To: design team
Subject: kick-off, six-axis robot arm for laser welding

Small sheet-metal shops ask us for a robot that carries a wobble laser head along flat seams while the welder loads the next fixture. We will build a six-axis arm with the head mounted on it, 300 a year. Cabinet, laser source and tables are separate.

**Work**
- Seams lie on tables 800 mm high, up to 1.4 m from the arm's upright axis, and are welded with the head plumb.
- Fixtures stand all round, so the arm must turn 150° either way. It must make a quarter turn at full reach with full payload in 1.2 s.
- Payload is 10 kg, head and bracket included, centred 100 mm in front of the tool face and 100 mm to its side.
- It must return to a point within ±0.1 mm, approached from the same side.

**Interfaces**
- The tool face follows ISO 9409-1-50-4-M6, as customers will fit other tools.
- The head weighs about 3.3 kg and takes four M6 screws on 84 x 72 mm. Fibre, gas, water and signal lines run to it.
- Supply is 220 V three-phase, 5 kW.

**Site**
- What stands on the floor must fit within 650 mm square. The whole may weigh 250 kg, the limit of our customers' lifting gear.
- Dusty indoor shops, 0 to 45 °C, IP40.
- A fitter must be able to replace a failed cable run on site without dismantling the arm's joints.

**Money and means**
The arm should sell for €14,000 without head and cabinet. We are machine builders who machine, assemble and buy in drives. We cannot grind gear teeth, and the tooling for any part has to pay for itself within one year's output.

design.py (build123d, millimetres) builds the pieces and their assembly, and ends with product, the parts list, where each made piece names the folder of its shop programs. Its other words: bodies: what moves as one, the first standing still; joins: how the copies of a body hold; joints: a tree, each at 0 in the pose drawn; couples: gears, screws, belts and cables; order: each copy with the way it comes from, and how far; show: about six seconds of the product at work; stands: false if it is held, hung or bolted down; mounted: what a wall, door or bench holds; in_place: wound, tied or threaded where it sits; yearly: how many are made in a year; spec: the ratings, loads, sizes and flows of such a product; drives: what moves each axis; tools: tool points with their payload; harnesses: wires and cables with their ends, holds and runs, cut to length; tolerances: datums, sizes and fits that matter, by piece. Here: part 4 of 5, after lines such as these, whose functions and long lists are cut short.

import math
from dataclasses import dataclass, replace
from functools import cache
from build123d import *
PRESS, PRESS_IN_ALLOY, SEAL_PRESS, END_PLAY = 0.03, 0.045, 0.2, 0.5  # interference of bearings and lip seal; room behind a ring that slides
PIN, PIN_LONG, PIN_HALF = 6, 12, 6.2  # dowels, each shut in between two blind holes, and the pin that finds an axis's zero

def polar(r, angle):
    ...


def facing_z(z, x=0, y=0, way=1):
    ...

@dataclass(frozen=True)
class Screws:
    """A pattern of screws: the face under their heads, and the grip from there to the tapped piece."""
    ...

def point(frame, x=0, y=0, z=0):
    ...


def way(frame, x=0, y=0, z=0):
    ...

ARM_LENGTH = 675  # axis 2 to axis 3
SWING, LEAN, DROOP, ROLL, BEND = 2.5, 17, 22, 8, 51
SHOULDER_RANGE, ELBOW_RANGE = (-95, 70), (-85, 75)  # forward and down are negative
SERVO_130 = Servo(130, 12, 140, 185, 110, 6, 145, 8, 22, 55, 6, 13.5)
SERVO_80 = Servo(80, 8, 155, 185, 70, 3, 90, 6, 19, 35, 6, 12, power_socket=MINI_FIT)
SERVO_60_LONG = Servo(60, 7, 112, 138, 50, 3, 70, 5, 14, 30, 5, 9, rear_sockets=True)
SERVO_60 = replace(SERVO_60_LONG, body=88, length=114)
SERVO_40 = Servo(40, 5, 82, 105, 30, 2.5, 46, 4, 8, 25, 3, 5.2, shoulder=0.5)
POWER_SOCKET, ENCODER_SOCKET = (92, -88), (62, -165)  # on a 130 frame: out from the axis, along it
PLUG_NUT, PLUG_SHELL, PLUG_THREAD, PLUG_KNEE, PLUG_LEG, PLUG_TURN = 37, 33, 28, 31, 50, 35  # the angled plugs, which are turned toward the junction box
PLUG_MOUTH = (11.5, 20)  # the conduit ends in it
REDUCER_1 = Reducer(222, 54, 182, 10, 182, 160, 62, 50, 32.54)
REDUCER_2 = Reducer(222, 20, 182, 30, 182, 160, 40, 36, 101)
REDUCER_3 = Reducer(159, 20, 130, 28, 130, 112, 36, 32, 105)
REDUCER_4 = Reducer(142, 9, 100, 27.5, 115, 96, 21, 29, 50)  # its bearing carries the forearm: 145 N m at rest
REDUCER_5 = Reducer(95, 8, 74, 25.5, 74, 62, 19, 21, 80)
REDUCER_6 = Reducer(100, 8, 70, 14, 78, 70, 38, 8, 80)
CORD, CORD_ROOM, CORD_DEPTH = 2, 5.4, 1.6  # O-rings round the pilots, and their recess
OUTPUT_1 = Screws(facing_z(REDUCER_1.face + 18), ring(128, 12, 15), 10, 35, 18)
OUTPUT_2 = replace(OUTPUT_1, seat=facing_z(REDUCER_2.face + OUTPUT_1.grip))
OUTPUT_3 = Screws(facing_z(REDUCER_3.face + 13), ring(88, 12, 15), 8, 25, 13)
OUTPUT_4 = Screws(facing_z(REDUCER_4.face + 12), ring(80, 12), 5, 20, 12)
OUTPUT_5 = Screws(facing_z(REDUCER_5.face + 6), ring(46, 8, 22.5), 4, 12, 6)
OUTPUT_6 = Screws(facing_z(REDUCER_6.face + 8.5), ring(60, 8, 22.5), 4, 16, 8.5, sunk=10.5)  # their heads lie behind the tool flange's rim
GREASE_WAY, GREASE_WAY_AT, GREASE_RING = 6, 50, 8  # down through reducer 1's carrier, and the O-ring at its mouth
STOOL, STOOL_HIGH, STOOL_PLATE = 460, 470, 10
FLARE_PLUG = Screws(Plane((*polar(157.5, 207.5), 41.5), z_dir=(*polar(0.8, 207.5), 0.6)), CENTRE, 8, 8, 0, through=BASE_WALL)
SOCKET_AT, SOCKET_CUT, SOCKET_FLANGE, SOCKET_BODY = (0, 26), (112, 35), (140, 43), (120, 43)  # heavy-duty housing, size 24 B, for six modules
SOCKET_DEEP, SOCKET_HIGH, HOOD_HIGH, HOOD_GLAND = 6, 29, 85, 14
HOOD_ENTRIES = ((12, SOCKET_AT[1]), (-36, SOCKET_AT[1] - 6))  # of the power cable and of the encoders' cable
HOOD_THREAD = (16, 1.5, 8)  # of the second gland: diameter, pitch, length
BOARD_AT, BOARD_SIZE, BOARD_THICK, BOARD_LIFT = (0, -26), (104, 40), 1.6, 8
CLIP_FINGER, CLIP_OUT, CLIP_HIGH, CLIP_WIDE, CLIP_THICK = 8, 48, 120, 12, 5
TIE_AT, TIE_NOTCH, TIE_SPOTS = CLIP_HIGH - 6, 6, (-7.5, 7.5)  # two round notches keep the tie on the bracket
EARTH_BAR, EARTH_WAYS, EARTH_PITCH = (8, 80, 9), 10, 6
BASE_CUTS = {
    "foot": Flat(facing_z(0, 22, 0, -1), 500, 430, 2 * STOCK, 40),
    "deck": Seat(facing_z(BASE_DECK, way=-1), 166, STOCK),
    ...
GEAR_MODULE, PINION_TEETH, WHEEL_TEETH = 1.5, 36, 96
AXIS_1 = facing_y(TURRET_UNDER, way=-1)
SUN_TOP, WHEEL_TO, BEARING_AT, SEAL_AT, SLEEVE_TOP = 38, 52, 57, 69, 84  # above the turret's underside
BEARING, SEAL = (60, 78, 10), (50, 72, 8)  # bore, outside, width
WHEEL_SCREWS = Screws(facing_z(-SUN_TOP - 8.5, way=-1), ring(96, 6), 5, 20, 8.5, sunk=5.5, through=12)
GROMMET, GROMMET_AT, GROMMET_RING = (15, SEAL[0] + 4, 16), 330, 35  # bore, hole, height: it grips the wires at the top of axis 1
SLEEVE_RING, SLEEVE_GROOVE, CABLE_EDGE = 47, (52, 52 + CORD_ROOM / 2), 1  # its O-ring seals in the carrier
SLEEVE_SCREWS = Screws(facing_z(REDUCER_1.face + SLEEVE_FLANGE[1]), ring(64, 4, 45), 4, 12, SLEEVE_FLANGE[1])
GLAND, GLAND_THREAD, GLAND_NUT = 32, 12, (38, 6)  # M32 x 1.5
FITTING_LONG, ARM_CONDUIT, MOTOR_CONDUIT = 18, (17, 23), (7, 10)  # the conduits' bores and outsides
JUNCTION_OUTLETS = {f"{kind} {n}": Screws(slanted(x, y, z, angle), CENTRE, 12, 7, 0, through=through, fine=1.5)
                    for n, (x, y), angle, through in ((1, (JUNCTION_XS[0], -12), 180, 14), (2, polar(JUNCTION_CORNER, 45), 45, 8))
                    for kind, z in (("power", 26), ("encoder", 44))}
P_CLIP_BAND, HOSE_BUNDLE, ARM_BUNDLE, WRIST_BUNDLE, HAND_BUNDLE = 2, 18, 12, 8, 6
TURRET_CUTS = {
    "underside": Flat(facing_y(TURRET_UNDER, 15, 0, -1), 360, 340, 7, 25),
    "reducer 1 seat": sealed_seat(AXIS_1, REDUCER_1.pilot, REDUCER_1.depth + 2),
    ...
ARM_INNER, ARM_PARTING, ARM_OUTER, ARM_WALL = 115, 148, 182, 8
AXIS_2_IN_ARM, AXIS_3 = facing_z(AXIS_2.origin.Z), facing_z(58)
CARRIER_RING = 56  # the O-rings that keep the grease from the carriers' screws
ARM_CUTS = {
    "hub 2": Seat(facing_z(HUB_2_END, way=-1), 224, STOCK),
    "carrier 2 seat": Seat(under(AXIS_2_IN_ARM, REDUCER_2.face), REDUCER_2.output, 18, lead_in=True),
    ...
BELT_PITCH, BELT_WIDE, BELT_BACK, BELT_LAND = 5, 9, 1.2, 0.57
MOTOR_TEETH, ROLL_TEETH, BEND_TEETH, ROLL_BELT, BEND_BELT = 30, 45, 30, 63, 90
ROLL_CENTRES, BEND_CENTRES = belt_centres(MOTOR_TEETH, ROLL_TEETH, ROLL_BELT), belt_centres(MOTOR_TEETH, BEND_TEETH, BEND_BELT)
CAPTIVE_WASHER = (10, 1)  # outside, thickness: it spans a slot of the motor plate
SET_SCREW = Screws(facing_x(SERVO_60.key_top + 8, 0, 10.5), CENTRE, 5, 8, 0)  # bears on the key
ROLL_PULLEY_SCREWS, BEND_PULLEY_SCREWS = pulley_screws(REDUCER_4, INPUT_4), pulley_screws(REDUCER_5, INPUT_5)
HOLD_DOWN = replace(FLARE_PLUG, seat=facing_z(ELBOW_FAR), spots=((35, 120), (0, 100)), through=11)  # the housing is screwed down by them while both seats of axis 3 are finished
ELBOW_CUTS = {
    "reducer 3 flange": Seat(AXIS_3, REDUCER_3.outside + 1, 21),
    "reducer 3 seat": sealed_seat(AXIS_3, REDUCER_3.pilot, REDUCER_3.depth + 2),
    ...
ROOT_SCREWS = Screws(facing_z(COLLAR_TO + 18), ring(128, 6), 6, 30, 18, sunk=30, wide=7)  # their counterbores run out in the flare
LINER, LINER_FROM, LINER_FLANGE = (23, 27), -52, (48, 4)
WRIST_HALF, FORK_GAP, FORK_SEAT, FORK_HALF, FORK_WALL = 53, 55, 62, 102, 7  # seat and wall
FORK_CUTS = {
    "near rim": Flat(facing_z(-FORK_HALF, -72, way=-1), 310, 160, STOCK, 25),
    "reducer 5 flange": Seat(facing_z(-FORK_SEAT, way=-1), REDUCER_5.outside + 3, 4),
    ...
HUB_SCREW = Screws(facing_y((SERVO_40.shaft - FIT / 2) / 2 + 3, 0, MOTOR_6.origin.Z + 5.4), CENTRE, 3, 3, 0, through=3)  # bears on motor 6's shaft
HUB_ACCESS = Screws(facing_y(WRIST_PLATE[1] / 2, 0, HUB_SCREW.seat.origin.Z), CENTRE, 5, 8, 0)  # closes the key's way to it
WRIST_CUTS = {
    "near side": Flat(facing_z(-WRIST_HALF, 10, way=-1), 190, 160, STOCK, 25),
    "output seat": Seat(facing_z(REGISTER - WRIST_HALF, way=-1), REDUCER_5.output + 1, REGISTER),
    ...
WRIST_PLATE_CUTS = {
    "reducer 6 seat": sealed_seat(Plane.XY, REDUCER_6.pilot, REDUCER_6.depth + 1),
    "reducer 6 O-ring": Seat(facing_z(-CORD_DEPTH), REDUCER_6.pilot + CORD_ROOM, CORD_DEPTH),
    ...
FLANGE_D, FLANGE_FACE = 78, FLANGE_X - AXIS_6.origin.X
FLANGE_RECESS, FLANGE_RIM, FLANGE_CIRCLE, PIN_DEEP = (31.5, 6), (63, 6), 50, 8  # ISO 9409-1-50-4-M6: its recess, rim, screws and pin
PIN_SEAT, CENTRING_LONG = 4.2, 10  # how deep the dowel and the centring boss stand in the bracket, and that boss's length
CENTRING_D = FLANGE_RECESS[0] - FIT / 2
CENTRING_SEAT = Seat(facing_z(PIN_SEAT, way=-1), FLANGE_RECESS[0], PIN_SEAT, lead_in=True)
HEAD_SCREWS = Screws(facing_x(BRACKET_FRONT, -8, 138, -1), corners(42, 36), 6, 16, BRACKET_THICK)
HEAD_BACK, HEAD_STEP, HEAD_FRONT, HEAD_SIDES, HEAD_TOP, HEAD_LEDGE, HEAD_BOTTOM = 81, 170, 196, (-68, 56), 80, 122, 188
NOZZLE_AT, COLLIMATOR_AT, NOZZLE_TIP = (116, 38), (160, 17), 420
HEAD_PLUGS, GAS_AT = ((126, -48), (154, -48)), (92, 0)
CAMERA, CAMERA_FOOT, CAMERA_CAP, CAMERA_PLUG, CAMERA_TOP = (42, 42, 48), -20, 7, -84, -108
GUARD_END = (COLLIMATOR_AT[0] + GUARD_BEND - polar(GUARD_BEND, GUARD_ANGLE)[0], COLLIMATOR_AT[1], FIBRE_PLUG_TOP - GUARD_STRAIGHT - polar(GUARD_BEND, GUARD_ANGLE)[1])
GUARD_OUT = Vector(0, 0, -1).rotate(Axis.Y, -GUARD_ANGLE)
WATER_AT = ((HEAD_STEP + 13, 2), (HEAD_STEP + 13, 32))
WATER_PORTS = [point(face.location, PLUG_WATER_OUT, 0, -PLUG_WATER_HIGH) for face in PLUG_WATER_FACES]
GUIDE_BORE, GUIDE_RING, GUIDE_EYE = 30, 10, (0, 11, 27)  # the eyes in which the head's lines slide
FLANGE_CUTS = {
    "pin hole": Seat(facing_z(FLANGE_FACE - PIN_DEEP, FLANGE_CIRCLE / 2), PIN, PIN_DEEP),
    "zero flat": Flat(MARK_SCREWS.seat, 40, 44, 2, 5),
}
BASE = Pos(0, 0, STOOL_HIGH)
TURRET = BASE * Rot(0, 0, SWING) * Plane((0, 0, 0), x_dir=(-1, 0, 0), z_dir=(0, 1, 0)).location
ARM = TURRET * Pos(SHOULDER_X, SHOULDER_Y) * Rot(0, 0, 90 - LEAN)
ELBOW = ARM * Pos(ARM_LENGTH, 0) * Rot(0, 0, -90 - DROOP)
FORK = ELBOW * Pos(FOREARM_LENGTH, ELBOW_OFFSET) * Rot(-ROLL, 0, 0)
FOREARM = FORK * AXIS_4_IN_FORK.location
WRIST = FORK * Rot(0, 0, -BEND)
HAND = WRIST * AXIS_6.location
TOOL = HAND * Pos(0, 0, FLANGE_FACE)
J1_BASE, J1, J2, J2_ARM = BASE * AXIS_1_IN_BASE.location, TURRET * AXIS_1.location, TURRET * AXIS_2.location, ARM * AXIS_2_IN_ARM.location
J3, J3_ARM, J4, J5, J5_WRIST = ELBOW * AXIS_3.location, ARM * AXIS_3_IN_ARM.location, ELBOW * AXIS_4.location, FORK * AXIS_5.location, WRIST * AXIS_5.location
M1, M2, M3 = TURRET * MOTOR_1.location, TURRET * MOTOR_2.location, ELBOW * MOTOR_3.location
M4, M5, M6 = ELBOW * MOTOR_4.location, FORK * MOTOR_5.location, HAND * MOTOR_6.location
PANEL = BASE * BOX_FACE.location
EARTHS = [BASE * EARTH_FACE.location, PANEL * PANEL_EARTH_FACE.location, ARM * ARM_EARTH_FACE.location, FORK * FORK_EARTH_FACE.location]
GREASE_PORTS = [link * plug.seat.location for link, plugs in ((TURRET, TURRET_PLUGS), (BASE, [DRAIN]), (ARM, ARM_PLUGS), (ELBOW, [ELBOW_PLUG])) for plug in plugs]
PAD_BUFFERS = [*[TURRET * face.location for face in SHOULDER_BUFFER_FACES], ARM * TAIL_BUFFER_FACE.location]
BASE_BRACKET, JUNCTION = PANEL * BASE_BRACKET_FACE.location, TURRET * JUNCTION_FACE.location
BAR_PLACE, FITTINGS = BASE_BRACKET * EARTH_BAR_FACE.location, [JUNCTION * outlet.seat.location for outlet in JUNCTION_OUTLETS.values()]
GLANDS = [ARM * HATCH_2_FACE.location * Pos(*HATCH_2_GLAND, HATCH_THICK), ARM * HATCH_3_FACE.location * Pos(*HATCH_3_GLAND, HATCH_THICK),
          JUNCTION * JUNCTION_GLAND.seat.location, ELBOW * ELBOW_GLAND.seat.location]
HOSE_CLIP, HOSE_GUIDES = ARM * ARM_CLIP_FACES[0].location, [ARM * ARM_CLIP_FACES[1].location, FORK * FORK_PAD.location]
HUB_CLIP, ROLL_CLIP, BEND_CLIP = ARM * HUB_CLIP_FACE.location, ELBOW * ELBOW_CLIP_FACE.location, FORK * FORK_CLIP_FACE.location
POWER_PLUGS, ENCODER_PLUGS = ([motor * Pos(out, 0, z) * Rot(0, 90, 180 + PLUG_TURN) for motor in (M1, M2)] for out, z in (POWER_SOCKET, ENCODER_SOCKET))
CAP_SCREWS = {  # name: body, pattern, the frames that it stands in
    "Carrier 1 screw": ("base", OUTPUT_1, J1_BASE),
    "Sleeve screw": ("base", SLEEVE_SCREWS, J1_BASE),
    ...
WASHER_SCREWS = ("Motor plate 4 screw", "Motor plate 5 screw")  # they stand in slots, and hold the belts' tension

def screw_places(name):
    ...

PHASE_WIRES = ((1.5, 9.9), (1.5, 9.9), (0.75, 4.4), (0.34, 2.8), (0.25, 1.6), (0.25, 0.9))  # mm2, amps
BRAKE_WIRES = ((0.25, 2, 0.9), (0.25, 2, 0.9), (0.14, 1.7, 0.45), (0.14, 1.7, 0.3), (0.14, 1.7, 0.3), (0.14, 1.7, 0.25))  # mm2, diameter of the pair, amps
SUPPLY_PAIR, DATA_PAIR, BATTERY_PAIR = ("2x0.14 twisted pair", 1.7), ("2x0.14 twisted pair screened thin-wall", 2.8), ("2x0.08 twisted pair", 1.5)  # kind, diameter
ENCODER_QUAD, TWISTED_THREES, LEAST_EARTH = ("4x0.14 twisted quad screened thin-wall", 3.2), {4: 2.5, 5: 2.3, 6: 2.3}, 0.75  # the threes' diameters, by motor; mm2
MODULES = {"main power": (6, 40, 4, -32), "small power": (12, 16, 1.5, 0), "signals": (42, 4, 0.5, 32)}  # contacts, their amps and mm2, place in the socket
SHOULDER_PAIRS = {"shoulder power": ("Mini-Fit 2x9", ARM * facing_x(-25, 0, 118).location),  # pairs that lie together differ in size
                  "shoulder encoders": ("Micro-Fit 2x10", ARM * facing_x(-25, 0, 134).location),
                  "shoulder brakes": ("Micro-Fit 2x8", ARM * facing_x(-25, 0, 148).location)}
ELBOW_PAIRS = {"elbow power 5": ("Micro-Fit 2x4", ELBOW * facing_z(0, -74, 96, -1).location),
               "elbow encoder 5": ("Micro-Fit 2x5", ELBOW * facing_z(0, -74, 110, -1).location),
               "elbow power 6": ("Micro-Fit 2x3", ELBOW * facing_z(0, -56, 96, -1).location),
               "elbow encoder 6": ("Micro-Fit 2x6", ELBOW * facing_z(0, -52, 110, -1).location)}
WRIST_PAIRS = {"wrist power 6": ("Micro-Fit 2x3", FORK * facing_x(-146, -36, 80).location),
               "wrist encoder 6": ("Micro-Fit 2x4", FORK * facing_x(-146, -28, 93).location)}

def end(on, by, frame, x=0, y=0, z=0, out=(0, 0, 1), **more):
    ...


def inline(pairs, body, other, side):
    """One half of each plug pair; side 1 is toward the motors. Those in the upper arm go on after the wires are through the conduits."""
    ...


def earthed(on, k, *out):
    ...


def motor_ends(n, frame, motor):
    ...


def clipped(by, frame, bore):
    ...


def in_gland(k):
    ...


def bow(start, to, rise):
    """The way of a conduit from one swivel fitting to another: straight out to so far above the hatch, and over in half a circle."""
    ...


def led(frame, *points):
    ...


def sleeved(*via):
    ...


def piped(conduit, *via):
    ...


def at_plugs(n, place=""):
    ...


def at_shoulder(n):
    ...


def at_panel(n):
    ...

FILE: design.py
def motor_leads(legs, *earths, finest=False):
    """The wires and cables of a harness. legs: the motor, and its contacts at both ends; earths: from, to, size; finest: in single wires and pairs only."""
    wires, cables = [["PE", start, to, f"{mm2} mm2 flex PTFE 600 V green-yellow"] for start, to, mm2 in earths], []
    for n, starts, ends in legs:
        (mm2, amps), (brake_mm2, brake_d, brake_amps) = PHASE_WIRES[n - 1], BRAKE_WIRES[n - 1]
        phases = [(0, f"U{n}", "red", amps), (1, f"V{n}", "white", amps), (2, f"W{n}", "black", amps)]  # contact, net, colour, amps
        brake = [(4, f"BRAKE{n}+", "brown", brake_amps), (5, f"BRAKE{n}-", "blue", brake_amps)]
        supply = [(6, f"+5V_ENC{n}", "red", 0.1), (7, f"GND_ENC{n}", "black", 0.1)]
        data = [(8, f"SD{n}+", "blue", 0.02), (9, f"SD{n}-", "white", 0.02), (12, f"SCREEN{n}", "drain", 0)]
        singles = [(max(mm2, LEAST_EARTH), 3, "PE", "green-yellow", 0)]
        twisted = [(f"2x{brake_mm2} twisted pair", brake_d, brake), (*BATTERY_PAIR, [(10, "VBAT", "red", 0.001), (11, "GND", "black", 0.001)])]
        twisted += [(*SUPPLY_PAIR, supply), (*DATA_PAIR, data)] if finest else [(*ENCODER_QUAD, supply + data)]
        if n in TWISTED_THREES and not finest:
            twisted.append((f"3x{mm2} twisted", TWISTED_THREES[n], phases))
        else:
            singles += [(mm2, *phase) for phase in phases]
        wires += [[net, ".".join(starts[k]), ".".join(ends[k]), f"{size} mm2 flex PTFE 600 V {colour}", load] for size, k, net, colour, load in singles]
        cables += [{"kind": f"{kind} flex PTFE 600 V robot cable", "d": d, "from": starts[cores[0][0]][0], "to": ends[cores[0][0]][0],
                    "cores": [[net, starts[k][1], ends[k][1], colour, load] for k, net, colour, load in cores]} for kind, d, cores in twisted]
    return {"wires": wires, "cables": cables}


# The spiral over axis 5
WRIST_COIL = [(*polar(r, angle), z) for r, angle, z in ((50, 240, 86), (46, 300, 94), (44, 0, 98), (42, 60, 98), (38, 120, 95), (30, 180, 86), (19, 240, 70), (17, 300, 48))]
BASE_HARNESS = {
    "name": "Base", "after": "Encoder plug-2",
    "ends": {
        **{name: end("Connector plate-1", f"heavy-duty {count}", PANEL, x, SOCKET_AT[1], -SOCKET_DEEP, (0, 0, -1), drawn="Base socket-1", amps=amps, mm2=mm2, fitted_in_place=True)
           for name, (count, amps, mm2, x) in MODULES.items()},
        **{f"frame {k}": end("Base socket-1", "ferrule", PANEL, x, SOCKET_AT[1], -SOCKET_DEEP, (0, 0, -1)) for k, x in ((1, -51), (2, 51))},
        "earth bar": end("Earth bar-1", "ferrule", BAR_PLACE, EARTH_BAR[0] / 2, 0, 4, (1, 0, 0), row=way(BAR_PLACE, y=1), pitch=EARTH_PITCH),
        "cells": {"board": "Battery board-1", "ref": "J1"},
        "earth": earthed("Earth screw-1", 0, 1, 0), "panel earth": earthed("Earth stud-1", 1, 0, -1), "arm earth": earthed("Arm earth screw-1", 2, -1, 0.3),
        **{f"{kind.lower()} {n}": end(f"Main motor-{n}", by, frame, PLUG_LEG - PLUG_MOUTH[1], 0, PLUG_KNEE, (1, 0, 0), drawn=f"{kind} plug-{n}", keyed="by its insert", fitted_in_place=True)
           for kind, by, frames in (("Power", "M23 6", POWER_PLUGS), ("Encoder", "M23 7", ENCODER_PLUGS)) for n, frame in enumerate(frames, 1)},
        **inline(SHOULDER_PAIRS, "upper arm", "Arm", -1),
    },
    "holds": {
        "earths": {"at": point(BASE_BRACKET, -8, z=CLIP_HIGH - 44), "along": [1, 0, 0]},
        "foot": {"tie": "Base bracket-1", "at": point(BASE_BRACKET, z=TIE_AT), "along": [1, 0, 0]},
        "turret": {"by": "Turret grommet-1", "at": point(BASE, z=GROMMET_AT + GROMMET[2]), "along": [0, 0, 1]},
        **{f"outlet of {name}": {"by": f"Conduit fitting-{k}", "at": point(frame, z=FITTING_LONG - 5), "along": way(frame, z=1)}
           for k, (name, frame) in enumerate(zip(JUNCTION_OUTLETS, FITTINGS), 1)},
        "gland 3": in_gland(3), "gland 1": in_gland(1),
        "shoulder": {"at": point(ARM, -24, 50, 138), "along": way(ARM, 1, 0, 0.2)},
    },
    "runs": [
        *[sleeved(name, length, "foot") for name, length in zip((*MODULES, "cells"), (120, 115, 120, 115))],
        ["frame 1", 100, "earths"], ["frame 2", 110, *led(BASE, (200, 25, 90), (185, -2, 80)), "earths"], sleeved("earth bar", 95, *led(BASE, (180, 14, 28)), "earths"),
        ["earth", 275, *led(BASE, (150, -15, 35), (195, -25, 25), (195, -60, 40), (170, -55, 85), (200, -25, 75)), "earths"],
        ["panel earth", 110, *led(BASE, (215, -58, 72)), "earths"], sleeved("earths", 40, "foot"),
        ["foot", 500, *led(BASE, (85, -15, 55), (40, -30, 22), (0, -10, 45), (0, 0, 170)), "turret"],
        *[sleeved("turret", length, f"outlet of {name}") for name, length in zip(JUNCTION_OUTLETS, (65, 80, 65, 75))],
        piped(MOTOR_CONDUIT, "outlet of power 1", 185, *led(TURRET, (-95, 370, 10), (-138, 372, -25)), "power 1"),
        piped(MOTOR_CONDUIT, "outlet of encoder 1", 180, *led(TURRET, (-85, 402, 5), (-113, 440, -38)), "encoder 1"),
        piped(MOTOR_CONDUIT, "outlet of power 2", 140, *led(TURRET, (62, 362, -45), (92, 338, -44)), "power 2"),
        piped(MOTOR_CONDUIT, "outlet of encoder 2", 175, *led(TURRET, (72, 376, -84)), "encoder 2"),
        sleeved("turret", 75, *led(GLANDS[2], (0, 0, -GLAND_THREAD)), "gland 3"),
        piped(ARM_CONDUIT, "gland 3", 560, *bow(3, 1, 35), "gland 1"),
        sleeved("gland 1", 80, *led(GLANDS[0], (0, 0, -GLAND_THREAD)), "shoulder"),
        *[sleeved("shoulder", 120, *led(ARM, (-74, 28, z)), name) for name, z in zip(SHOULDER_PAIRS, (126, 136, 146))],
        ["shoulder", 170, *led(ARM, (-80, 30, 118), (-72, -15, 116)), "arm earth"],
    ],
    **motor_leads([(n, at_panel(n), at_plugs(n) if n < 3 else at_shoulder(n)) for n in range(1, 7)],
                  ("earth bar.7", "shoulder power.17", LEAST_EARTH), ("earth bar.8", "arm earth.1", 1.5), ("earth bar.9", "earth.1", 2.5),
                  ("earth bar.10", "frame 1.1", 4), ("frame 2.1", "panel earth.1", 2.5), finest=True),
}
ARM_HARNESS = {
    "name": "Arm", "after": "Fork earth screw-1",
    "ends": {**inline(SHOULDER_PAIRS, "upper arm", "Base", 1), **motor_ends(3, M3, SERVO_80), **motor_ends(4, M4, SERVO_60_LONG), **inline(ELBOW_PAIRS, "elbow", "Forearm", -1)},
    "holds": {"hub": {**clipped("Arm cable clip-1", HUB_CLIP, ARM_BUNDLE), "after": "Hub clip screw-1"}, "gland 2": in_gland(2), "gland 4": in_gland(4),
              "elbow": {"at": point(GLANDS[3], z=-17), "along": way(ELBOW, z=1)}},
    "runs": [
        *[sleeved(name, length, "hub") for name, length in zip(SHOULDER_PAIRS, (55, 65, 75))],
        sleeved("hub", 725, *led(ARM, (95, 0, 132), (150, 0, ARM_PARTING), (ARM_LENGTH - 130, 0, ARM_PARTING), (ARM_LENGTH - 30, 0, ARM_PARTING - 12)),
                *led(GLANDS[1], (0, 0, -GLAND_THREAD)), "gland 2"),
        piped(ARM_CONDUIT, "gland 2", 400, *bow(2, 4, 70), "gland 4"),
        sleeved("gland 4", 35, "elbow"),
        *[sleeved("elbow", 270, *led(ELBOW, (-30, y, -60), (x, y - 22, -150)), to) for to, x, y in (("power 3", 8, 102), ("encoder 3", -10, 94))],
        *[sleeved("elbow", 125, *led(ELBOW, (-52, 118, z), (-50, y, z / 4)), to) for to, y, z in (("power 4", 150, 8), ("encoder 4", 162, 16))],
        *[sleeved("elbow", length, name) for name, length in zip(ELBOW_PAIRS, (70, 70, 60, 56))],
    ],
    **motor_leads([(n, at_shoulder(n), at_plugs(n, "elbow " * (n > 4))) for n in range(3, 7)], ("shoulder power.17", "elbow power 5.7", LEAST_EARTH)),
}
FOREARM_HARNESS = {  # its plugs pass the liner one after the other
    "name": "Forearm", "after": "Zero mark screw-2",
    "ends": {**inline(ELBOW_PAIRS, "elbow", "Arm", 1), **motor_ends(5, M5, SERVO_60), "fork earth": earthed("Fork earth screw-1", 3, -1, 0),
             **inline(WRIST_PAIRS, "forearm", "Wrist", -1)},
    "holds": {"roll": {**clipped("Wrist cable clip-1", ROLL_CLIP, WRIST_BUNDLE), "after": "Elbow clip screw-1"},
              "neck": {"tie": "Motor 5-1", "at": point(FORK, -BEND_CENTRES - 27, 0, 28), "along": way(FORK, z=1)}},
    "runs": [
        *[sleeved(name, length, *led(ELBOW, (-40, 100, -42)), "roll") for name, length in zip(ELBOW_PAIRS, (130, 140, 125, 125))],
        ["roll", 602, *led(J4, (0, 0, LINER_FROM), (0, 0, 40)), *led(FORK, (-240, 0, -4), (-200, 0, -2)), "neck"],
        *[sleeved("neck", length, *led(FORK, (-186, y, 62), (-168, y, 84)), to) for to, length, y in (("power 5", 120, 4), ("encoder 5", 140, 12))],
        ["neck", 130, *led(FORK, (-165, 28, 72)), "fork earth"],
        *[sleeved("neck", length, *led(FORK, (-184, -16, 66)), name) for name, length in zip(WRIST_PAIRS, (90, 95))],
    ],
    **motor_leads([(n, at_plugs(n, "elbow "), at_plugs(n, "wrist " * (n > 5))) for n in (5, 6)], ("elbow power 5.7", "fork earth.1", LEAST_EARTH)),
}
WRIST_HARNESS = {
    "name": "Wrist", "after": "Earth lock washer-4",
    "ends": {**inline(WRIST_PAIRS, "forearm", "Forearm", 1), **motor_ends(6, M6, SERVO_40)},
    "holds": {"bend": {**clipped("Motor 6 lead clip-1", BEND_CLIP, HAND_BUNDLE), "after": "Wrist clip screw-1"},
              "wrist": {"tie": "Motor 6-1", "at": point(WRIST, 26, 0, 23), "along": way(WRIST, x=1)}},
    "runs": [*[sleeved(name, 55, "bend") for name in WRIST_PAIRS], ["bend", 400, *led(FORK, *WRIST_COIL), "wrist"],
             *[sleeved("wrist", 150, *led(WRIST, (56, 14, 20), (42, 38, z), (8, 48, z)), to) for to, z in (("power 6", -6), ("encoder 6", 7))]],
    **motor_leads([(6, at_plugs(6, "wrist "), at_plugs(6))]),
}
SUPPLY_CABLE = {
    "name": "Supply",
    "ends": {**{name: end("Base socket-1", f"heavy-duty {count}", PANEL, *entry, HOOD_HIGH + HOOD_GLAND, drawn=drawn, amps=MODULES["main power"][1])
                for name, count, entry, drawn in zip(("hood", "hood signals"), (30, 30), HOOD_ENTRIES, ("Cable hood-1", "Hood gland-1"))},
             "cabinet": {"by": "open", "at": [540, -230, 15], "out": [0, 1, 0]}},
    "holds": {"join": {"at": [465, 0, 500], "along": [0.6, 0, -0.8]}},
    "runs": [["hood", 147, "join"], ["hood signals", 152, "join"], {"via": ["join", 665, [510, 0, 380], [515, -10, 180], [530, -90, 40], "cabinet"], "cover": "ties"}],
    "cables": [{"kind": "black servo cable for six motors and their brakes, screened", "d": 22, "from": "hood", "to": "cabinet", "amps": 9.9},
               {"kind": "black encoder cable for six axes, pairs screened", "d": 11, "from": "hood signals", "to": "cabinet", "amps": 0.1}],
}
PROCESS_LINES = {  # kind, diameter, how it ends and on what, its length from the bundle, its way to the head
    "beam": ("yellow robot fibre", 4.5, "mould", "Kink guard-1", 145, (238, -12, -212), (226, 16, -184), GUARD_END),
    "gas": ("blue PU robot hose 6x4", 6, "fitting", "Laser head-1", 380, (222, -10, -206), (174, 18, -187), (115, 8, -128), (86, 0, -47), (*GAS_AT, HEAD_TOP - 14)),
    "video": ("blue robot coax", 3, "lead", "Camera lead boot-1", 195, (224, -12, -210), (180, 24, -198), (130, 36, -160), (*NOZZLE_AT, CAMERA_TOP)),
    "wobble": ("black robot cable", 5.5, "lead", "Wobble plug-1", 365, (228, -10, -195), (196, 0, -150), (146, -28, -70), (*HEAD_PLUGS[0], HEAD_TOP - 46)),
    "sensors": ("black robot cable", 5.5, "lead", "Laser head-1", 395, (242, -10, -192), (254, 2, -121), (212, -22, -40), (*HEAD_PLUGS[1], HEAD_TOP - 30)),
    "water in": ("white PU robot hose 6x4", 6, "fitting", "Water fitting-1", 250, (234, -10, -198), (222, 24, -165), (194, 22, -105), WATER_PORTS[0]),
    "water out": ("white PU robot hose 6x4", 6, "fitting", "Laser head-1", 400, (236, -8, -198), (228, 34, -145), (200, 42, -38), (*WATER_AT[1], HEAD_LEDGE - 24)),
}
# The head's lines are clipped once, low on the upper arm. From there to the head they only glide through two eyes, at the elbow and on the fork:
# the two hanging loops pay out what the wrist draws, up to a whole turn of axis 6 either way, and the twist of axes 4 and 6 spreads over that whole length.
# The head stands beside the wrist: its camera would strike the covers at -90 and 50 on axis 6, and the eye at 60 on axis 5. The tool's data keep it 15 mm clear of them.
HEAD_BEND, HEAD_TURN = (-115, 50), (-70, 35)
# The head's own leads carry its low-voltage supply and its earth; their cores are left out
DRESS_PACK = {  # from the laser source, its chiller and the gas bottle, which are left out
    "name": "Process lines",
    "ends": {"source": {"by": "open", "at": [-110, 330, 8], "out": [0.5, 0.2, 1]},
             **{name: end(on, by, TOOL, *points[-1], GUARD_OUT if by == "mould" else (0, 0, -1)) for name, (_, _, by, on, _, *points) in PROCESS_LINES.items()}},
    "holds": {"clip": clipped("Hose clip-1", HOSE_CLIP, HOSE_BUNDLE), "fan": {"at": point(TOOL, 228, -48, -212), "along": way(TOOL, 0.1, 1, 0.1)}},
    "runs": [{"via": ["source", 1600, *led(TURRET, (-20, -350, 380), (-170, -240, 520), (-130, 120, 470), (-10, 480, 350), (100, 630, 230)), "clip",
                      2220, *led(TURRET, (295, 622, 196), (400, 675, 205), (432, 795, 210), (378, 925, 208), (358, 990, 210)), point(HOSE_GUIDES[0], *GUIDE_EYE),
                      *led(TURRET, (480, 1035, 215), (515, 905, 210), (540, 780, 195), (615, 690, 165), (690, 690, 140), (735, 750, 120)),
                      *led(FORK, (-280, 15, 92), (-235, 75, 40)), point(HOSE_GUIDES[1], *GUIDE_EYE), *led(FORK, (-75, 100, -30), (15, 100, -100)), point(TOOL, 205, -110, -208), "fan"],
              "cover": "ties"},
             *[["fan", length, *led(TOOL, *points[:-1]), name] for name, (_, _, _, _, length, *points) in PROCESS_LINES.items()]],
    "cables": [{"kind": kind, "d": d, "from": "source", "to": name} for name, (kind, d, *_) in PROCESS_LINES.items()],
}
WATER_LINK = {  # the water cools the fibre plug first, and then the head's mirror
    "name": "Water link",
    "ends": {"plug": end("Water fitting-2", "fitting", TOOL, *WATER_PORTS[1], (0, 0, -1)), "head": end("Laser head-1", "fitting", TOOL, *WATER_AT[0], HEAD_LEDGE - 24, (0, 0, -1))},
    "runs": [["plug", 275, *led(TOOL, (158, -16, -92), (188, -20, -70), (192, -8, 20)), "head"]],
    "cables": [{"kind": "white PU hose 6x4", "d": 6, "from": "plug", "to": "head"}],
}
HARNESSES = [BASE_HARNESS, ARM_HARNESS, FOREARM_HARNESS, WRIST_HARNESS, SUPPLY_CABLE, DRESS_PACK, WATER_LINK]


# ================================================================ The product
RED, BLACK = "#c4182f paint", "#17181a paint"
IRON, DUCTILE, CAST_ALLOY, ALLOY, MILD = "cast iron", "ductile iron", "aluminium A356", "aluminium 6061-T6", "mild steel S235"
GEAR_STEEL = "case-hardening steel 16MnCr5"  # the teeth are hobbed and hardened, and not ground
LASER_HEAD = "wobble laser welding head, QBH, with coaxial camera"
HEAD_PARTS = ["Laser head-1", "Nozzle tube-1", "Nozzle tip-1", "Collimator-1", "Fibre plug-1", "Water fitting-1", "Water fitting-2", "Kink guard-1",
              "Viewing tube-1", "Seam camera-1", "Camera lead boot-1", "Wobble plug-1"]
CONNECTOR = "heavy-duty modular connector 24 B, 6 contacts 40 A and 12 contacts 16 A at 500 V, 42 signal contacts, 2 earth terminals, panel housing and hood"
BEARING_NAME = "thin section bearing 60 x 78 x 10, radial, sealed, C3, 11.4 kN"


def made(name, material, finish):
    return {name: {"folder": name.lower().replace(" ", "_"), "material": material, "finish": finish}}


def bought(name, sold_as, material, finish, grams, *tapped):
    threads = [t for item in tapped for t in (item.threads() if isinstance(item, Screws) else [item])]
    return {name: {"bought": sold_as, "material": material, "finish": finish, "grams": grams, **({"threads": threads} if threads else {})}}


def thread(male, d, pitch, start, end):
    return {"male": male, "d": d, "pitch": pitch, "from": start, "to": end}


def servo(name, motor, rating, brake, grams, rotor_grams):
    sold_as = f"AC servo motor {motor.frame} frame, 220 V, {rating}, with 24 V brake {brake} N m and multi-turn absolute encoder"
    sockets = [thread(True, PLUG_THREAD, 1.5, [out, 0, z], [out + 8, 0, z]) for out, z in (POWER_SOCKET, ENCODER_SOCKET)]
    end = [thread(False, 6, 1, [0, 0, motor.shaft_long], [0, 0, motor.shaft_long - 18])]
    return {**bought(name, sold_as, "steel and aluminium", BLACK, grams, *sockets * (motor is SERVO_130)),
            **bought(f"{name} shaft", sold_as, "alloy steel", "bright steel", rotor_grams, *end * (motor.frame > 60))}


def reducer(name, sold_as, *parts):
    return {key: entry for part, grams, *tapped in parts for key, entry in bought(f"{name} {part}", sold_as, "alloy steel", "bright steel", grams, *tapped).items()}


def stop_pad(name, sold_as, finish, grams, insert, insert_grams):
    return {**bought(name, sold_as, "polyurethane", finish, grams), **bought(f"{name} {insert}", sold_as, "steel", "zinc steel", insert_grams)}


def washer_screw(name):
    size, (outside, thick) = CAP_SCREWS[name][1], CAPTIVE_WASHER
    sold_as = f"socket cap screw M{size.d}x{size.length}, class 10.9, with captive washer {outside} x {thick}, 300 HV, ISO10644"
    return bought(name, sold_as, "alloy steel", "zinc steel", 4, thread(True, size.d, size.pitch, [0, 0, 0], [0, 0, thick - size.length]))


def copies(name, count):
    return [f"{name}-{k + 1}" for k in range(count)]


def screw_copies(name):
    return copies(name, len(screw_places(name)))


def body(name, *members):
    return {name: [*members, *[copy for screw, (owner, *_) in CAP_SCREWS.items() if owner == name for copy in screw_copies(screw)]]}


def put(names, frame, travel, axis="z"):
    """They come along that axis of the frame, from its negative side if the travel is negative."""
    return {"put": [names] if isinstance(names, str) else list(names), "from": way(frame, **{axis: travel}), "travel": abs(travel)}


def drive_in(*names):
    return [put(screw_copies(name), screw_places(name)[0], CAP_SCREWS[name][1].length + 4) for name in names]


def shoulder_pad(k):
    return [f"Shoulder buffer-{k + 1}", *copies("Shoulder buffer bush", 2 * k + 2)[-2:]]


def plug_in(travel, *ports):
    return [put(f"{name}-{n}", GREASE_PORTS[n - 1], travel) for n in ports for name in ("Plug sealing ring", "Grease plug")]


def plugs(*ports):
    return [step["put"][0] for step in plug_in(1, *ports)]


def group(name, first, *steps):
    return {"group": name, "steps": [{"put": [first] if isinstance(first, str) else first}, *steps]}


def hinge(name, on, moves, frame, limits=None, pose=0, sense=1):
    return {"name": name, "type": "hinge", "on": on, "moves": moves, "at": point(frame), "axis": way(frame, z=sense),
            **({"range": [limit - pose for limit in limits]} if limits else {})}


def bored(seat, size, above=4, **more):
    return {"at": point(seat.floor.location, z=above), "d": seat.d, "size": size, **more}


def seated(face, r, seat):
    """Datums: a face, at that radius, and a bore in it."""
    return [point(face.location, r), point(seat.floor.location, seat.d / 2, 0, seat.height / 2)]


def dowelled(seat):
    return [{"at": point(seat.floor.location, *spot, 3), "d": seat.d, "size": "H7", "position": 0.02} for spot in seat.spots]


def geared(follows, drive, ratio, *between):
    return {"follows": follows, "drive": drive, "ratio": ratio, "between": between, "unit": True}


product = {
    "name": "Six-axis laser welding robot arm",
    "yearly": 300,

    "pieces": {
        **made("Stool foot", MILD, BLACK), **made("Stool leg", MILD, BLACK), **made("Stool rail", MILD, BLACK), **made("Stool top", MILD, BLACK),
        **made("Base", IRON, BLACK), **made("Stop block", MILD, BLACK), **made("Connector plate", MILD, BLACK),
        **made("Battery board", "FR4", "green plastic"), **made("Base bracket", MILD, "zinc steel"), **made("Junction box", ALLOY, BLACK),
        **made("Cable sleeve", "steel C45", "ground steel"), **made("Centre gear", GEAR_STEEL, "grey steel"),
        **made("Motor pinion", GEAR_STEEL, "grey steel"), **made("Pinion end plate", MILD, "blackened steel"),
        **made("Turret", DUCTILE, RED), **made("Upper arm", CAST_ALLOY, RED),
        **made("Shoulder hatch", "aluminium 5052-H32", BLACK), **made("Elbow hatch", "aluminium 5052-H32", BLACK),
        **made("Elbow housing", CAST_ALLOY, RED), **made("Elbow cover", CAST_ALLOY, BLACK), **made("Elbow lid", CAST_ALLOY, BLACK),
        **made("Motor plate", MILD, "zinc steel"), **made("Roll pulley", ALLOY, "anodised aluminium"), **made("Bend pulley", ALLOY, "anodised aluminium"),
        **made("Roll collar", ALLOY, BLACK), **made("Cable liner", "acetal (POM)", "white plastic"),
        **made("Forearm tube", CAST_ALLOY, RED), **made("Wrist fork", CAST_ALLOY, RED), **made("Wrist cover", CAST_ALLOY, BLACK),
        **made("Wrist journal", "steel C45", "blackened steel"), **made("Wrist body", CAST_ALLOY, RED), **made("Wrist plate", ALLOY, BLACK),
        **made("Tool flange", "steel C45", "blackened steel"), **made("Centring boss", "steel C45", "blackened steel"), **made("Stop pin", "steel C45", "blackened steel"),
        **made("Bracket top", ALLOY, "aluminium"), **made("Bracket side", ALLOY, "aluminium"), **made("Bracket bar", ALLOY, "aluminium"),
        **servo("Main motor", SERVO_130, "2 kW, 9.55 N m, 9.9 A, shaft seal", 13.7, 8630, 570),
        **servo("Motor 3", SERVO_80, "1 kW, 3.2 N m, shaft seal", 4, 3370, 430),
        **servo("Motor 4", SERVO_60_LONG, "400 W, 1.27 N m", 1.5, 1500, 200),
        **servo("Motor 5", SERVO_60, "200 W, 0.64 N m", 1.5, 1135, 165),
        **servo("Motor 6", SERVO_40, "100 W, 0.32 N m, shaft seal", 0.35, 585, 65),
        **reducer("Reducer 1", "cycloidal reducer, hollow 50C, 32.54 to 1, 490 N m",
                  ("case", 6000), ("carrier", 7600, OUTPUT_1, SLEEVE_SCREWS), ("sun shaft", 1000, WHEEL_SCREWS)),
        **reducer("Reducer 2", "cycloidal reducer 80E, 101 to 1, 784 N m", ("case", 3800), ("carrier", 8800, OUTPUT_2), ("input gear", 320)),
        **reducer("Reducer 3", "cycloidal reducer 42N, 105 to 1, 412 N m", ("case", 2100), ("carrier", 4050, OUTPUT_3), ("input gear", 170)),
        **reducer("Reducer 4", "strain wave reducer, hollow unit size 32 with raised output, 50 to 1, 76 N m, tilting moment 580 N m",
                  ("housing", 2100), ("output", 830, OUTPUT_4), ("input shaft", 200, ROLL_PULLEY_SCREWS)),
        **reducer("Reducer 5", "strain wave reducer, hollow unit size 20 with raised output, 80 to 1, 34 N m",
                  ("housing", 950), ("output", 310, OUTPUT_5), ("input shaft", 120, BEND_PULLEY_SCREWS)),
        **reducer("Reducer 6", "strain wave reducer, unit size 17 with long output bearing, 80 to 1, 22 N m",
                  ("housing", 520), ("output", 430, OUTPUT_6), ("wave generator", 50, HUB_SCREW)),
        **bought("Bearing outer ring", BEARING_NAME, "bearing steel", "ground steel", 60),
        **bought("Bearing inner ring", BEARING_NAME, "bearing steel", "ground steel", 43),
        **bought("Sleeve lip seal", "rotary shaft seal 50 x 72 x 8, type AS with dust lip, nbr", "rubber NBR", "black rubber", 37),
        **bought("Motor pulley", "timing pulley HTD 5M, 30 teeth, 9 mm belt, bore 14, keyway", "aluminium", "aluminium", 70, SET_SCREW),
        **bought("Roll belt", f"timing belt HTD 5M, 9 wide, endless, {ROLL_BELT * BELT_PITCH} long", "rubber", "black rubber", 10),
        **bought("Bend belt", f"timing belt HTD 5M, 9 wide, endless, {BEND_BELT * BELT_PITCH} long", "rubber", "black rubber", 14),
        **bought("Swing buffer", "polyurethane spring 44 x 24 x 40, 90 Shore A", "polyurethane", "#d8d48c plastic", 51),
        **bought("Swing buffer washer", "large plain washer 8.4 x 35 x 2, steel", "steel", "zinc steel", 14),
        **stop_pad("Shoulder buffer", "polyurethane stop pad 44 x 22 x 18, 95 Shore A, with two cast-in steel bushes, yellow", "#e3dc96 plastic", 17, "bush", 2.6),
        **stop_pad("Elbow buffer", "polyurethane stop pad 52 x 24 x 18, 95 Shore A, cast round a steel key, black", "black plastic", 14, "core", 102),
        **bought("Turret grommet", f"slit flanged cable grommet for a {GROMMET[1]} mm hole, bore {GROMMET[0]}, NBR", "rubber NBR", "black rubber", 58),
        **bought("Belt window plug", "blanking plug M32 x 1.5, nylon", "PA6", "black plastic", 11, thread(True, GLAND, 1.5, [0, 0, 0], [0, 0, -7])),
        **bought("Power plug", "angled round motor plug, shell 28, 6 pins, 28 A, with tethered dust cap", "PA6 and zinc", BLACK, 130, thread(False, PLUG_THREAD, 1.5, [0, 0, 0], [0, 0, 8])),
        **bought("Encoder plug", "angled round encoder plug, shell 28, 7 pins, with tethered dust cap", "PA6 and zinc", BLACK, 120, thread(False, PLUG_THREAD, 1.5, [0, 0, 0], [0, 0, 8])),
        **bought("Base socket", CONNECTOR, "aluminium", BLACK, 380),
        **bought("Cable hood", CONNECTOR, "aluminium", BLACK, 450,
                 thread(False, *HOOD_THREAD[:2], [*HOOD_ENTRIES[1], HOOD_HIGH], [*HOOD_ENTRIES[1], HOOD_HIGH - HOOD_THREAD[2] - 3])),
        **bought("Hood gland", "cable gland M16 x 1.5 for 7 to 12 mm", "brass", "chrome", 25, thread(True, *HOOD_THREAD[:2], [0, 0, 0], [0, 0, -HOOD_THREAD[2]])),
        **bought("Earth bar", f"earth bar, brass 8 x 9, {EARTH_WAYS} screw terminals to 6 mm2", "brass", "brass", 42),
        **bought("Cable gland", "straight swivel fitting M32 x 1.5 for corrugated conduit 17, nylon", "PA6", "black plastic", 18,
                 thread(True, GLAND, 1.5, [0, 0, 0], [0, 0, -GLAND_THREAD])),
        **bought("Gland nut", "gland locknut M32 x 1.5, nylon", "PA6", "black plastic", 4, thread(False, GLAND, 1.5, [0, 0, 0], [0, 0, GLAND_NUT[1]])),
        **bought("Conduit fitting", "straight fitting M12 x 1.5 for corrugated conduit 7, nylon", "PA6", "black plastic", 3, thread(True, 12, 1.5, [0, 0, 0], [0, 0, -7])),
        **bought("Hose clip", f"P-clip {HOSE_BUNDLE} mm, nylon, M5", "PA6", "black plastic", 3),
        **bought("Hose guide", f"gliding eye for dress packs, split, bore {GUIDE_BORE}, nylon, M5", "PA6", "black plastic", 14),
        **bought("Arm cable clip", f"P-clip {ARM_BUNDLE} mm, nylon, M5", "PA6", "black plastic", 2.3),
        **bought("Wrist cable clip", f"P-clip {WRIST_BUNDLE} mm, nylon, M5", "PA6", "black plastic", 2),
        **bought("Motor 6 lead clip", f"P-clip {HAND_BUNDLE} mm, nylon, M5", "PA6", "black plastic", 1.6),
        **bought("Grease plug", "screw plug DIN908 M10x1, steel, hexagon socket 5", MILD, RED, 7.3, thread(True, 10, 1, [0, 0, 0], [0, 0, -8])),
        **bought("Plug sealing ring", "sealing washer DIN7603 A 10 x 14 x 1, copper", "copper", "copper", 0.65),
        **bought("Board standoff", "hexagon standoff M3 x 8, brass", "brass", "brass", 1.3, thread(False, 3, 0.5, [0, 0, 0], [0, 0, BOARD_LIFT])),
        **bought("Earth lock washer", "serrated lock washer DIN6798 A M5", "spring steel", "zinc steel", 0.26), "Earth nut": {"bought": "ISO4032 M5"},
        **bought("Floor anchor", "wedge anchor M16 with nut and washer", "steel", "zinc steel", 110),
        **bought("Laser head", LASER_HEAD, "aluminium", "#c9d0d4 paint", 2300, HEAD_SCREWS), **bought("Nozzle tube", LASER_HEAD, "aluminium", "#9fb9c9 paint", 220),
        **bought("Nozzle tip", LASER_HEAD, "copper", "copper", 50), **bought("Collimator", LASER_HEAD, "aluminium", "aluminium", 230),
        **bought("Fibre plug", LASER_HEAD, "stainless steel", "bright steel", 130), **bought("Water fitting", LASER_HEAD, "brass", "chrome", 12),
        **bought("Kink guard", LASER_HEAD, "PA6", "#e4e0d4 plastic", 12),
        **bought("Viewing tube", LASER_HEAD, "aluminium", "aluminium", 200), **bought("Seam camera", LASER_HEAD, "aluminium", "#8f8468 paint", 130),
        **bought("Wobble plug", LASER_HEAD, "PA6", "black plastic", 20), **bought("Camera lead boot", LASER_HEAD, "rubber", "#d98a2b plastic", 1),
        "Main motor O-ring": {"bought": f"ORING {SERVO_130.pilot}x{CORD}"}, "Main reducer O-ring": {"bought": f"ORING {REDUCER_1.pilot}x{CORD}"},
        "Motor 3 O-ring": {"bought": f"ORING {SERVO_80.pilot}x{CORD}"}, "Reducer 3 O-ring": {"bought": f"ORING {REDUCER_3.pilot}x{CORD}"},
        "Sleeve O-ring": {"bought": f"ORING {SLEEVE_RING}x{CORD}"}, "Carrier O-ring": {"bought": f"ORING {CARRIER_RING}x{CORD}"},
        "Motor 6 O-ring": {"bought": f"ORING {SERVO_40.pilot}x{CORD}"}, "Reducer 6 O-ring": {"bought": f"ORING {REDUCER_6.pilot}x{CORD}"},
        "Drain O-ring": {"bought": f"ORING {GREASE_RING}x{CORD}"}, "Link dowel": {"bought": f"ISO2338 {PIN}x{PIN_LONG}"},
        "Foot bolt": {"bought": "ISO4017 M16x60", "finish": "blackened steel"}, "Foot washer": {"bought": "ISO7089 M16"}, "Foot nut": {"bought": "ISO4032 M16"},
        "Socket nut": {"bought": "ISO10511 M4"}, "Tool dowel": {"bought": f"ISO2338 {PIN}x{PIN_LONG}"},
        "Carrier 2 washer": {"bought": "ISO7089 M10"}, "Carrier 3 washer": {"bought": "ISO7089 M8"},  # 300 HV
        **{name: {"bought": f"ISO4026 M{size.d}x{size.length}"}
           for name, size in (("Pulley set screw, thread lock", SET_SCREW), ("Hub set screw, thread lock", HUB_SCREW), ("Blanking screw, thread lock", HUB_ACCESS),
                              ("Flare plug, thread lock", FLARE_PLUG), ("Elbow plug, thread lock", HOLD_DOWN))},
        **{name: washer_screw(name)[name] for name in WASHER_SCREWS},
        # Class 12.9, zinc flake coated.
        **{name: {"bought": f"ISO4762 M{pattern.d}x{pattern.length}", "finish": "zinc steel"} for name, (_, pattern, *_) in CAP_SCREWS.items() if name not in WASHER_SCREWS},
    },
    "bodies": {
        **body("base", "Base-1"),
        **body("turret", "Turret-1", "Reducer 1 case-1", "Reducer 2 case-1", "Bearing outer ring-1", "Sleeve lip seal-1", "Swing buffer-1",
               "Junction box-1", *copies("Conduit fitting", 4), "Cable gland-3",
               *[copy for name in ("Main motor", "Power plug", "Encoder plug", "Main motor O-ring", "Main reducer O-ring") for copy in copies(name, 2)],
               "Stop pin-1", "Turret grommet-1", "Swing buffer washer-1", *shoulder_pad(0), *shoulder_pad(1), *plugs(1, 2)),
        **body("centre gear", "Centre gear-1", "Reducer 1 sun shaft-1", "Bearing inner ring-1"),
        **body("rotor 1", "Main motor shaft-1", "Motor pinion-1", "Pinion end plate-1"),
        **body("rotor 2", "Main motor shaft-2", "Reducer 2 input gear-1"),
        **body("upper arm", "Upper arm-1", "Reducer 2 carrier-1", "Reducer 3 carrier-1", "Elbow buffer-1", "Elbow buffer core-1", "Shoulder hatch-1", "Elbow hatch-1",
               "Arm cable clip-1", "Hose clip-1", "Hose guide-1", *[copy for name in ("Cable gland", "Gland nut", "Carrier O-ring") for copy in copies(name, 2)],
               *copies("Carrier 2 washer", 12), *copies("Carrier 3 washer", 12), "Earth lock washer-3", *shoulder_pad(2), *plugs(4, 5)),
        **body("elbow", "Elbow housing-1", "Elbow cover-1", "Elbow lid-1", "Reducer 3 case-1", "Reducer 3 O-ring-1", "Motor 3-1", "Motor 3 O-ring-1",
               "Motor 4-1", "Motor plate-1", "Roll belt-1", "Reducer 4 housing-1", "Belt window plug-1", "Wrist cable clip-1", *plugs(6),
               "Cable gland-4", *copies("Elbow plug, thread lock", 2)),
        **body("rotor 3", "Motor 3 shaft-1", "Reducer 3 input gear-1"),
        **body("rotor 4", "Motor 4 shaft-1", "Motor pulley-1", "Pulley set screw, thread lock-1"),
        **body("input 4", "Reducer 4 input shaft-1", "Roll pulley-1"),
        **body("forearm", "Reducer 4 output-1", "Roll collar-1", "Cable liner-1", "Forearm tube-1", "Wrist fork-1", *copies("Wrist cover", 2), "Wrist journal-1",
               "Bearing inner ring-2", "Motor 5-1", "Motor plate-2", "Bend belt-1", "Reducer 5 housing-1", "Hose guide-2", "Motor 6 lead clip-1",
               *copies("Link dowel", 2), "Earth lock washer-4"),
        **body("rotor 5", "Motor 5 shaft-1", "Motor pulley-2", "Pulley set screw, thread lock-2"),
        **body("input 5", "Reducer 5 input shaft-1", "Bend pulley-1"),
        **body("wrist", "Wrist body-1", "Reducer 5 output-1", "Bearing outer ring-2", "Wrist plate-1", "Motor 6-1", "Reducer 6 housing-1", "Blanking screw, thread lock-1",
               "Motor 6 O-ring-1", "Reducer 6 O-ring-1", *copies("Link dowel", 4)[2:]),
        **body("rotor 6", "Motor 6 shaft-1", "Reducer 6 wave generator-1", "Hub set screw, thread lock-1"),
        **body("flange", "Tool flange-1", "Reducer 6 output-1", "Tool dowel-1", "Centring boss-1", "Bracket top-1", "Bracket side-1", "Bracket bar-1", *HEAD_PARTS),
    },
    "joins": [
        *[[leg, other, "weld"] for k, leg in enumerate(copies("Stool leg", 4))  # MAG fillet welds
          for other in ("Stool top-1", f"Stool foot-{k + 1}", *[f"Stool rail-{level + side % 4 + 1}" for level in (0, 4) for side in (k, k + 1)])],
        *[["Stool top-1", rail, "weld"] for rail in copies("Stool rail", 8)[4:]],
        ["Sleeve lip seal-1", "Turret-1", "press"], ["Turret grommet-1", "Turret-1", "press"],
        ["Bearing inner ring-1", "Centre gear-1", "press"], ["Bearing outer ring-2", "Wrist body-1", "press"],  # each bearing's other ring slides
    ],
    "joints": [
        hinge("axis 1", "base", "turret", J1, (-165, 165), SWING, -1),
        hinge("axis 2", "turret", "upper arm", J2, SHOULDER_RANGE, -LEAN),
        hinge("axis 3", "upper arm", "elbow", J3, ELBOW_RANGE, -DROOP),
        hinge("axis 4", "elbow", "forearm", J4, (-180, 180), -ROLL),
        hinge("axis 5", "forearm", "wrist", J5, (-115, 115), -BEND),
        hinge("axis 6", "wrist", "flange", HAND, (-360, 360)),
        hinge("centre gear", "turret", "centre gear", J1, sense=-1), hinge("rotor 1", "turret", "rotor 1", M1, sense=-1),
        hinge("rotor 2", "turret", "rotor 2", M2), hinge("rotor 3", "elbow", "rotor 3", M3),
        hinge("input 4", "elbow", "input 4", J4), hinge("rotor 4", "elbow", "rotor 4", M4),
        hinge("input 5", "forearm", "input 5", J5), hinge("rotor 5", "forearm", "rotor 5", M5, sense=-1),
        hinge("rotor 6", "wrist", "rotor 6", M6),
    ],
    "couples": [
        geared("centre gear", "axis 1", -REDUCER_1.ratio, "Reducer 1 sun shaft-1", "Reducer 1 carrier-1"),
        {"follows": "rotor 1", "drive": "centre gear", "ratio": -WHEEL_TEETH / PINION_TEETH, "between": ["Motor pinion-1", "Centre gear-1"]},
        geared("rotor 2", "axis 2", REDUCER_2.ratio, "Reducer 2 input gear-1", "Reducer 2 carrier-1"),
        geared("rotor 3", "axis 3", -REDUCER_3.ratio, "Reducer 3 input gear-1", "Reducer 3 carrier-1"),
        geared("input 4", "axis 4", -REDUCER_4.ratio, "Reducer 4 input shaft-1", "Reducer 4 output-1"),
        {"follows": "rotor 4", "drive": "input 4", "between": ["Motor pulley-1", "Roll pulley-1"], "belt": "Roll belt-1"},
        geared("input 5", "axis 5", -REDUCER_5.ratio, "Reducer 5 input shaft-1", "Reducer 5 output-1"),
        {"follows": "rotor 5", "drive": "input 5", "between": ["Motor pulley-2", "Bend pulley-1"], "belt": "Bend belt-1"},
        geared("rotor 6", "axis 6", -REDUCER_6.ratio, "Reducer 6 wave generator-1", "Reducer 6 output-1"),
    ],
    # The lower of the reducer's rating and motor x ratio x efficiency (0.8 cycloidal, 0.7 strain wave); the driver of axis 4 limits its torque below both.
    "drives": [{"joint": f"axis {k + 1}", "by": [f"{motor}-{copy}", f"{motor} shaft-{copy}"], "rated": rated, "peak": peak, "speed": speed, "brake": True}
               for k, (motor, copy, rated, peak, speed) in enumerate((
                   ("Main motor", 1, 490, 1225, 190), ("Main motor", 2, 770, 1960, 173), ("Motor 3", 1, 265, 800, 223),
                   ("Motor 4", 1, 39, 98, 250), ("Motor 5", 1, 34, 74, 270), ("Motor 6", 1, 18, 43, 336)))],
    "tools": [{"on": "Tool flange-1", "at": point(TOOL), "payload_kg": 10,
               "soft_limits": {"axis 5": [limit + BEND for limit in HEAD_BEND], "axis 6": list(HEAD_TURN)}}],
    "tolerances": {
        "Base": {"features": [bored(BASE_CUTS["carrier seat"], "H7", 2)]},
        "Turret": {"datums": seated(AXIS_1, 115, TURRET_CUTS["reducer 1 seat"]),
                   "features": [bored(TURRET_CUTS["seal seat"], "H8"), *[bored(TURRET_CUTS[seat], "H7") for seat in ("reducer 1 seat", "reducer 2 seat", "pin socket")],
                                bored(TURRET_CUTS["bearing seat"], "H7", position=0.03), bored(TURRET_CUTS["motor 1 pilot"], "H7", position=0.05),
                                bored(TURRET_CUTS["motor 2 pilot"], "H7", 12)]},
        "Upper arm": {"features": [bored(ARM_CUTS[f"carrier {n} seat"], "H7") for n in (2, 3)]},
        "Elbow housing": {"datums": seated(AXIS_3, 77, ELBOW_CUTS["reducer 3 seat"]),
                          "features": [*[bored(ELBOW_CUTS[f"reducer {n} seat"], "H7", 20) for n in (3, 4)], bored(ELBOW_CUTS["motor 3 pilot"], "H7", 10, position=0.03)]},
        "Wrist plate": {"features": dowelled(WRIST_PLATE_CUTS["dowels"])},
        "Bracket top": {"features": [bored(CENTRING_SEAT, "H7", 2)]},
        "Centring boss": {"features": [{"at": [CENTRING_D / 2, 0, CENTRING_LONG / 2], "size": "js6"}]},
        "Centre gear": {"features": [{"at": [(BEARING[0] + PRESS) / 2, 0, -BEARING_AT - BEARING[2] / 2], "size": "js5"}]},
        "Wrist body": {"datums": seated(facing_z(WRIST_HALF), 60, WRIST_CUTS["bearing seat"]),
                       "features": [bored(WRIST_CUTS["bearing seat"], "JS6"), bored(WRIST_CUTS["output pilot"], "H6", 3, position=0.02), *dowelled(WRIST_CUTS["dowels"])]},
        "Wrist fork": {"features": [bored(FORK_CUTS[seat], "H7") for seat in ("reducer 5 seat", "journal seat")]},
        "Tool flange": {"features": [{"at": [0, 0, FLANGE_FACE - FLANGE_RECESS[1] / 2], "size": "H7"}, bored(FLANGE_CUTS["pin hole"], "H7"),
                                     {"at": [FLANGE_RIM[0] / 2, 0, FLANGE_FACE - FLANGE_RIM[1] / 2], "size": "h8"}]},
    },
    "harnesses": HARNESSES,
    "order": [
        group("stool", "Stool top-1", put(copies("Stool leg", 4), BASE, -40),
              *[put(copies("Stool rail", 8)[k:k + 3:2], BASE, -STOOL_HIGH) for k in (4, 5, 0, 1)], put(copies("Stool foot", 4), BASE, -30)),
        {"put": ["@stool"]},
        put(copies("Floor anchor", 4), BASE, 40),
        group("swing gear", ["Reducer 1 case-1", "Reducer 1 carrier-1", "Reducer 1 sun shaft-1"], put("Centre gear-1", J1, -40), *drive_in("Centre gear screw, thread lock"),
              put(["Bearing inner ring-1", "Bearing outer ring-1"], J1, -30), put("Main reducer O-ring-1", J1, -80)),
        group("sleeve", "Cable sleeve-1", {"put": ["Sleeve O-ring-1"], "in_place": "opened"}),  # stretched over the tube
        group("base", "Base-1", put("Drain O-ring-1", BASE, 10), put("Flare plug, thread lock-1", BASE * FLARE_PLUG.seat.location, 20),
              put("Stop block-1", BASE, 60), *drive_in("Stop block screw")),
        group("pedestal", "Turret-1", put("Sleeve lip seal-1", J1, 90), put("@swing gear", J1, 90), *drive_in("Case 1 screw"),
              put("@sleeve", J1, 150), *drive_in("Sleeve screw"),
              *[put(name, J1, 45) for name in ("Stop pin-1", "Swing buffer-1", "Swing buffer washer-1")], *drive_in("Swing buffer screw"),
              put("@base", J1, 60), *drive_in("Carrier 1 screw")),
        put("@pedestal", BASE, 60),
        put(copies("Foot washer", 4), BASE, 20), put(copies("Foot bolt", 4), BASE, 70), put(copies("Foot nut", 4), BASE, -30),
        put("Main reducer O-ring-2", J2, 30), put(["Reducer 2 case-1", "Reducer 2 carrier-1"], J2, 130), *drive_in("Case 2 screw"),
        group("drive 1", ["Main motor-1", "Main motor shaft-1"], put("Main motor O-ring-1", M1, 60), put("Motor pinion-1", M1, 60),
              put("Pinion end plate-1", M1, 40), *drive_in("Pinion screw, thread lock")),
        put("@drive 1", M1, -100), *drive_in("Motor 1 screw"),
        group("drive 2", ["Main motor-2", "Main motor shaft-2"], put("Main motor O-ring-2", M2, 60), put("Reducer 2 input gear-1", M2, 60),
              *drive_in("Input gear 2 screw, thread lock")),
        put("@drive 2", M2, -150), *drive_in("Motor 2 screw"),
        *plug_in(30, 1, 2, 3),
        *[put(shoulder_pad(k), PAD_BUFFERS[k], 30) for k in (0, 1)], *drive_in("Front buffer screw", "Rear buffer screw"),
        group("arm", "Upper arm-1", put(copies("Carrier O-ring", 2), ARM, -40), put(shoulder_pad(2), PAD_BUFFERS[2], 30), *drive_in("Tail buffer screw")),
        put("@arm", ARM, 90), put(copies("Carrier 2 washer", 12), ARM, 100), *drive_in("Carrier 2 screw"),
        put(["Elbow buffer-1", "Elbow buffer core-1"], ARM, -30), *drive_in("Elbow buffer screw"),
        group("drive 3", ["Motor 3-1", "Motor 3 shaft-1"], put("Motor 3 O-ring-1", M3, 40), put("Reducer 3 input gear-1", M3, 40), *drive_in("Input gear 3 screw, thread lock")),
        group("drive 4", ["Motor 4-1", "Motor 4 shaft-1"], put("Motor plate-1", M4, 40), *drive_in("Motor 4 screw, thread lock"), put("Motor pulley-1", M4, 40),
              put("Pulley set screw, thread lock-1", M4, 30, "x")),
        group("roll gear", ["Reducer 4 housing-1", "Reducer 4 output-1", "Reducer 4 input shaft-1"], put("Roll pulley-1", J4, -20), *drive_in("Roll pulley screw, thread lock")),
        group("elbow", "Elbow housing-1", put(copies("Elbow plug, thread lock", 2), ELBOW, 20),
              put("Reducer 3 O-ring-1", J3, 30), put(["Reducer 3 case-1", "Reducer 3 carrier-1"], J3, 80), *drive_in("Case 3 screw"),
              put("@drive 3", M3, -190), *drive_in("Motor 3 screw"), put("@drive 4", M4, -260), {"put": ["Roll belt-1"], "in_place": "wound"},
              put("@roll gear", J4, 60), *drive_in("Case 4 screw", "Motor plate 4 screw"), put("Belt window plug-1", ELBOW, 30),
              *drive_in("Zero hole screw"), *plug_in(120, 6)),
        put("@elbow", ARM, -60), put(copies("Carrier 3 washer", 12), ARM, 100), *drive_in("Carrier 3 screw"), *plug_in(110, 4, 5),
        put("Roll collar-1", J4, 40), *drive_in("Collar screw"), put("Cable liner-1", J4, 120), *drive_in("Liner screw, thread lock"),
        put("Link dowel-1", J4, 20),
        group("wrist body", "Wrist body-1", put(["Bearing outer ring-2", "Bearing inner ring-2"], FORK, 30), put(copies("Link dowel", 4)[2:], HAND, 20)),
        group("drive 5", ["Motor 5-1", "Motor 5 shaft-1"], put("Motor plate-2", M5, 40), *drive_in("Motor 5 screw, thread lock"), put("Motor pulley-2", M5, 40),
              put("Pulley set screw, thread lock-2", M5, 30, "x")),
        group("fork", "Wrist fork-1", put("@wrist body", WRIST, 170, "x"),
              put(["Reducer 5 housing-1", "Reducer 5 output-1", "Reducer 5 input shaft-1"], FORK, -70), *drive_in("Case 5 screw", "Wrist body screw"),
              put("Wrist journal-1", FORK, 70), *drive_in("Journal screw"), put("Bend pulley-1", FORK, -20), *drive_in("Bend pulley screw, thread lock"),
              put("@drive 5", FORK, -150), {"put": ["Bend belt-1"], "in_place": "wound"}, *drive_in("Motor plate 5 screw"),
              put("Link dowel-2", J4, -20), put("Forearm tube-1", J4, -30), put(screw_copies("Tube neck screw"), J4, -320)),
        put("@fork", J4, 30),
        *[{"put": [screw], "path": [[70 * v for v in way(FOREARM, z=1)], [60 * v for v in way(FOREARM, *spot)]]}
          for screw, spot in zip(screw_copies("Tube root screw"), ROOT_SCREWS.spots)],
        group("drive 6", "Wrist plate-1", put("Reducer 6 O-ring-1", HAND, 20), put(["Reducer 6 housing-1", "Reducer 6 output-1", "Reducer 6 wave generator-1"], HAND, 30),
              *drive_in("Case 6 screw"), put("Motor 6 O-ring-1", HAND, -20), put(["Motor 6-1", "Motor 6 shaft-1"], HAND, -40), *drive_in("Motor 6 screw, thread lock"),
              put("Hub set screw, thread lock-1", HAND, 60, "y"), put("Blanking screw, thread lock-1", HAND, 20, "y")),
        *[put(f"Earth lock washer-{k + 1}", EARTHS[k], 120) for k in (0, 2, 3)],
        put("@drive 6", HAND, 120), *drive_in("Wrist plate screw"),
        put("Tool flange-1", HAND, 20), *drive_in("Flange screw", "Zero mark screw"),
        put("Motor 6 lead clip-1", FORK, 50), put("Wrist cable clip-1", ELBOW, -130), *drive_in("Wrist clip screw", "Elbow clip screw", "Fork earth screw"),
        *[group(f"{name.lower()} hatch", f"{name} hatch-1", put(f"Cable gland-{k}", ARM, 30), put(f"Gland nut-{k}", ARM, -20)) for k, name in enumerate(("Shoulder", "Elbow"), 1)],
        put("Cable gland-4", ELBOW, 30), put("@elbow hatch", ARM, 30), put("Arm cable clip-1", ARM, 100), *drive_in("Elbow hatch screw", "Hub clip screw"),
        *[put(f"{name}-{k + 1}", place, 30) for name, places in (("Power plug", POWER_PLUGS), ("Encoder plug", ENCODER_PLUGS)) for k, place in enumerate(places)],
        {"put": ["Turret grommet-1"], "in_place": "opened"},
        group("junction box", "Junction box-1", *[put(f"Conduit fitting-{k}", place, 20) for k, place in enumerate(FITTINGS, 1)], put("Cable gland-3", GLANDS[2], 30)),
        {"put": ["@junction box"], "path": [[2 * v for v in way(JUNCTION, z=1)], [130 * v for v in way(JUNCTION, -1, -1)]]}, *drive_in("Junction box screw"),
        *drive_in("Earth screw", "Arm earth screw"), put("@shoulder hatch", ARM, 30), *drive_in("Shoulder hatch screw"),
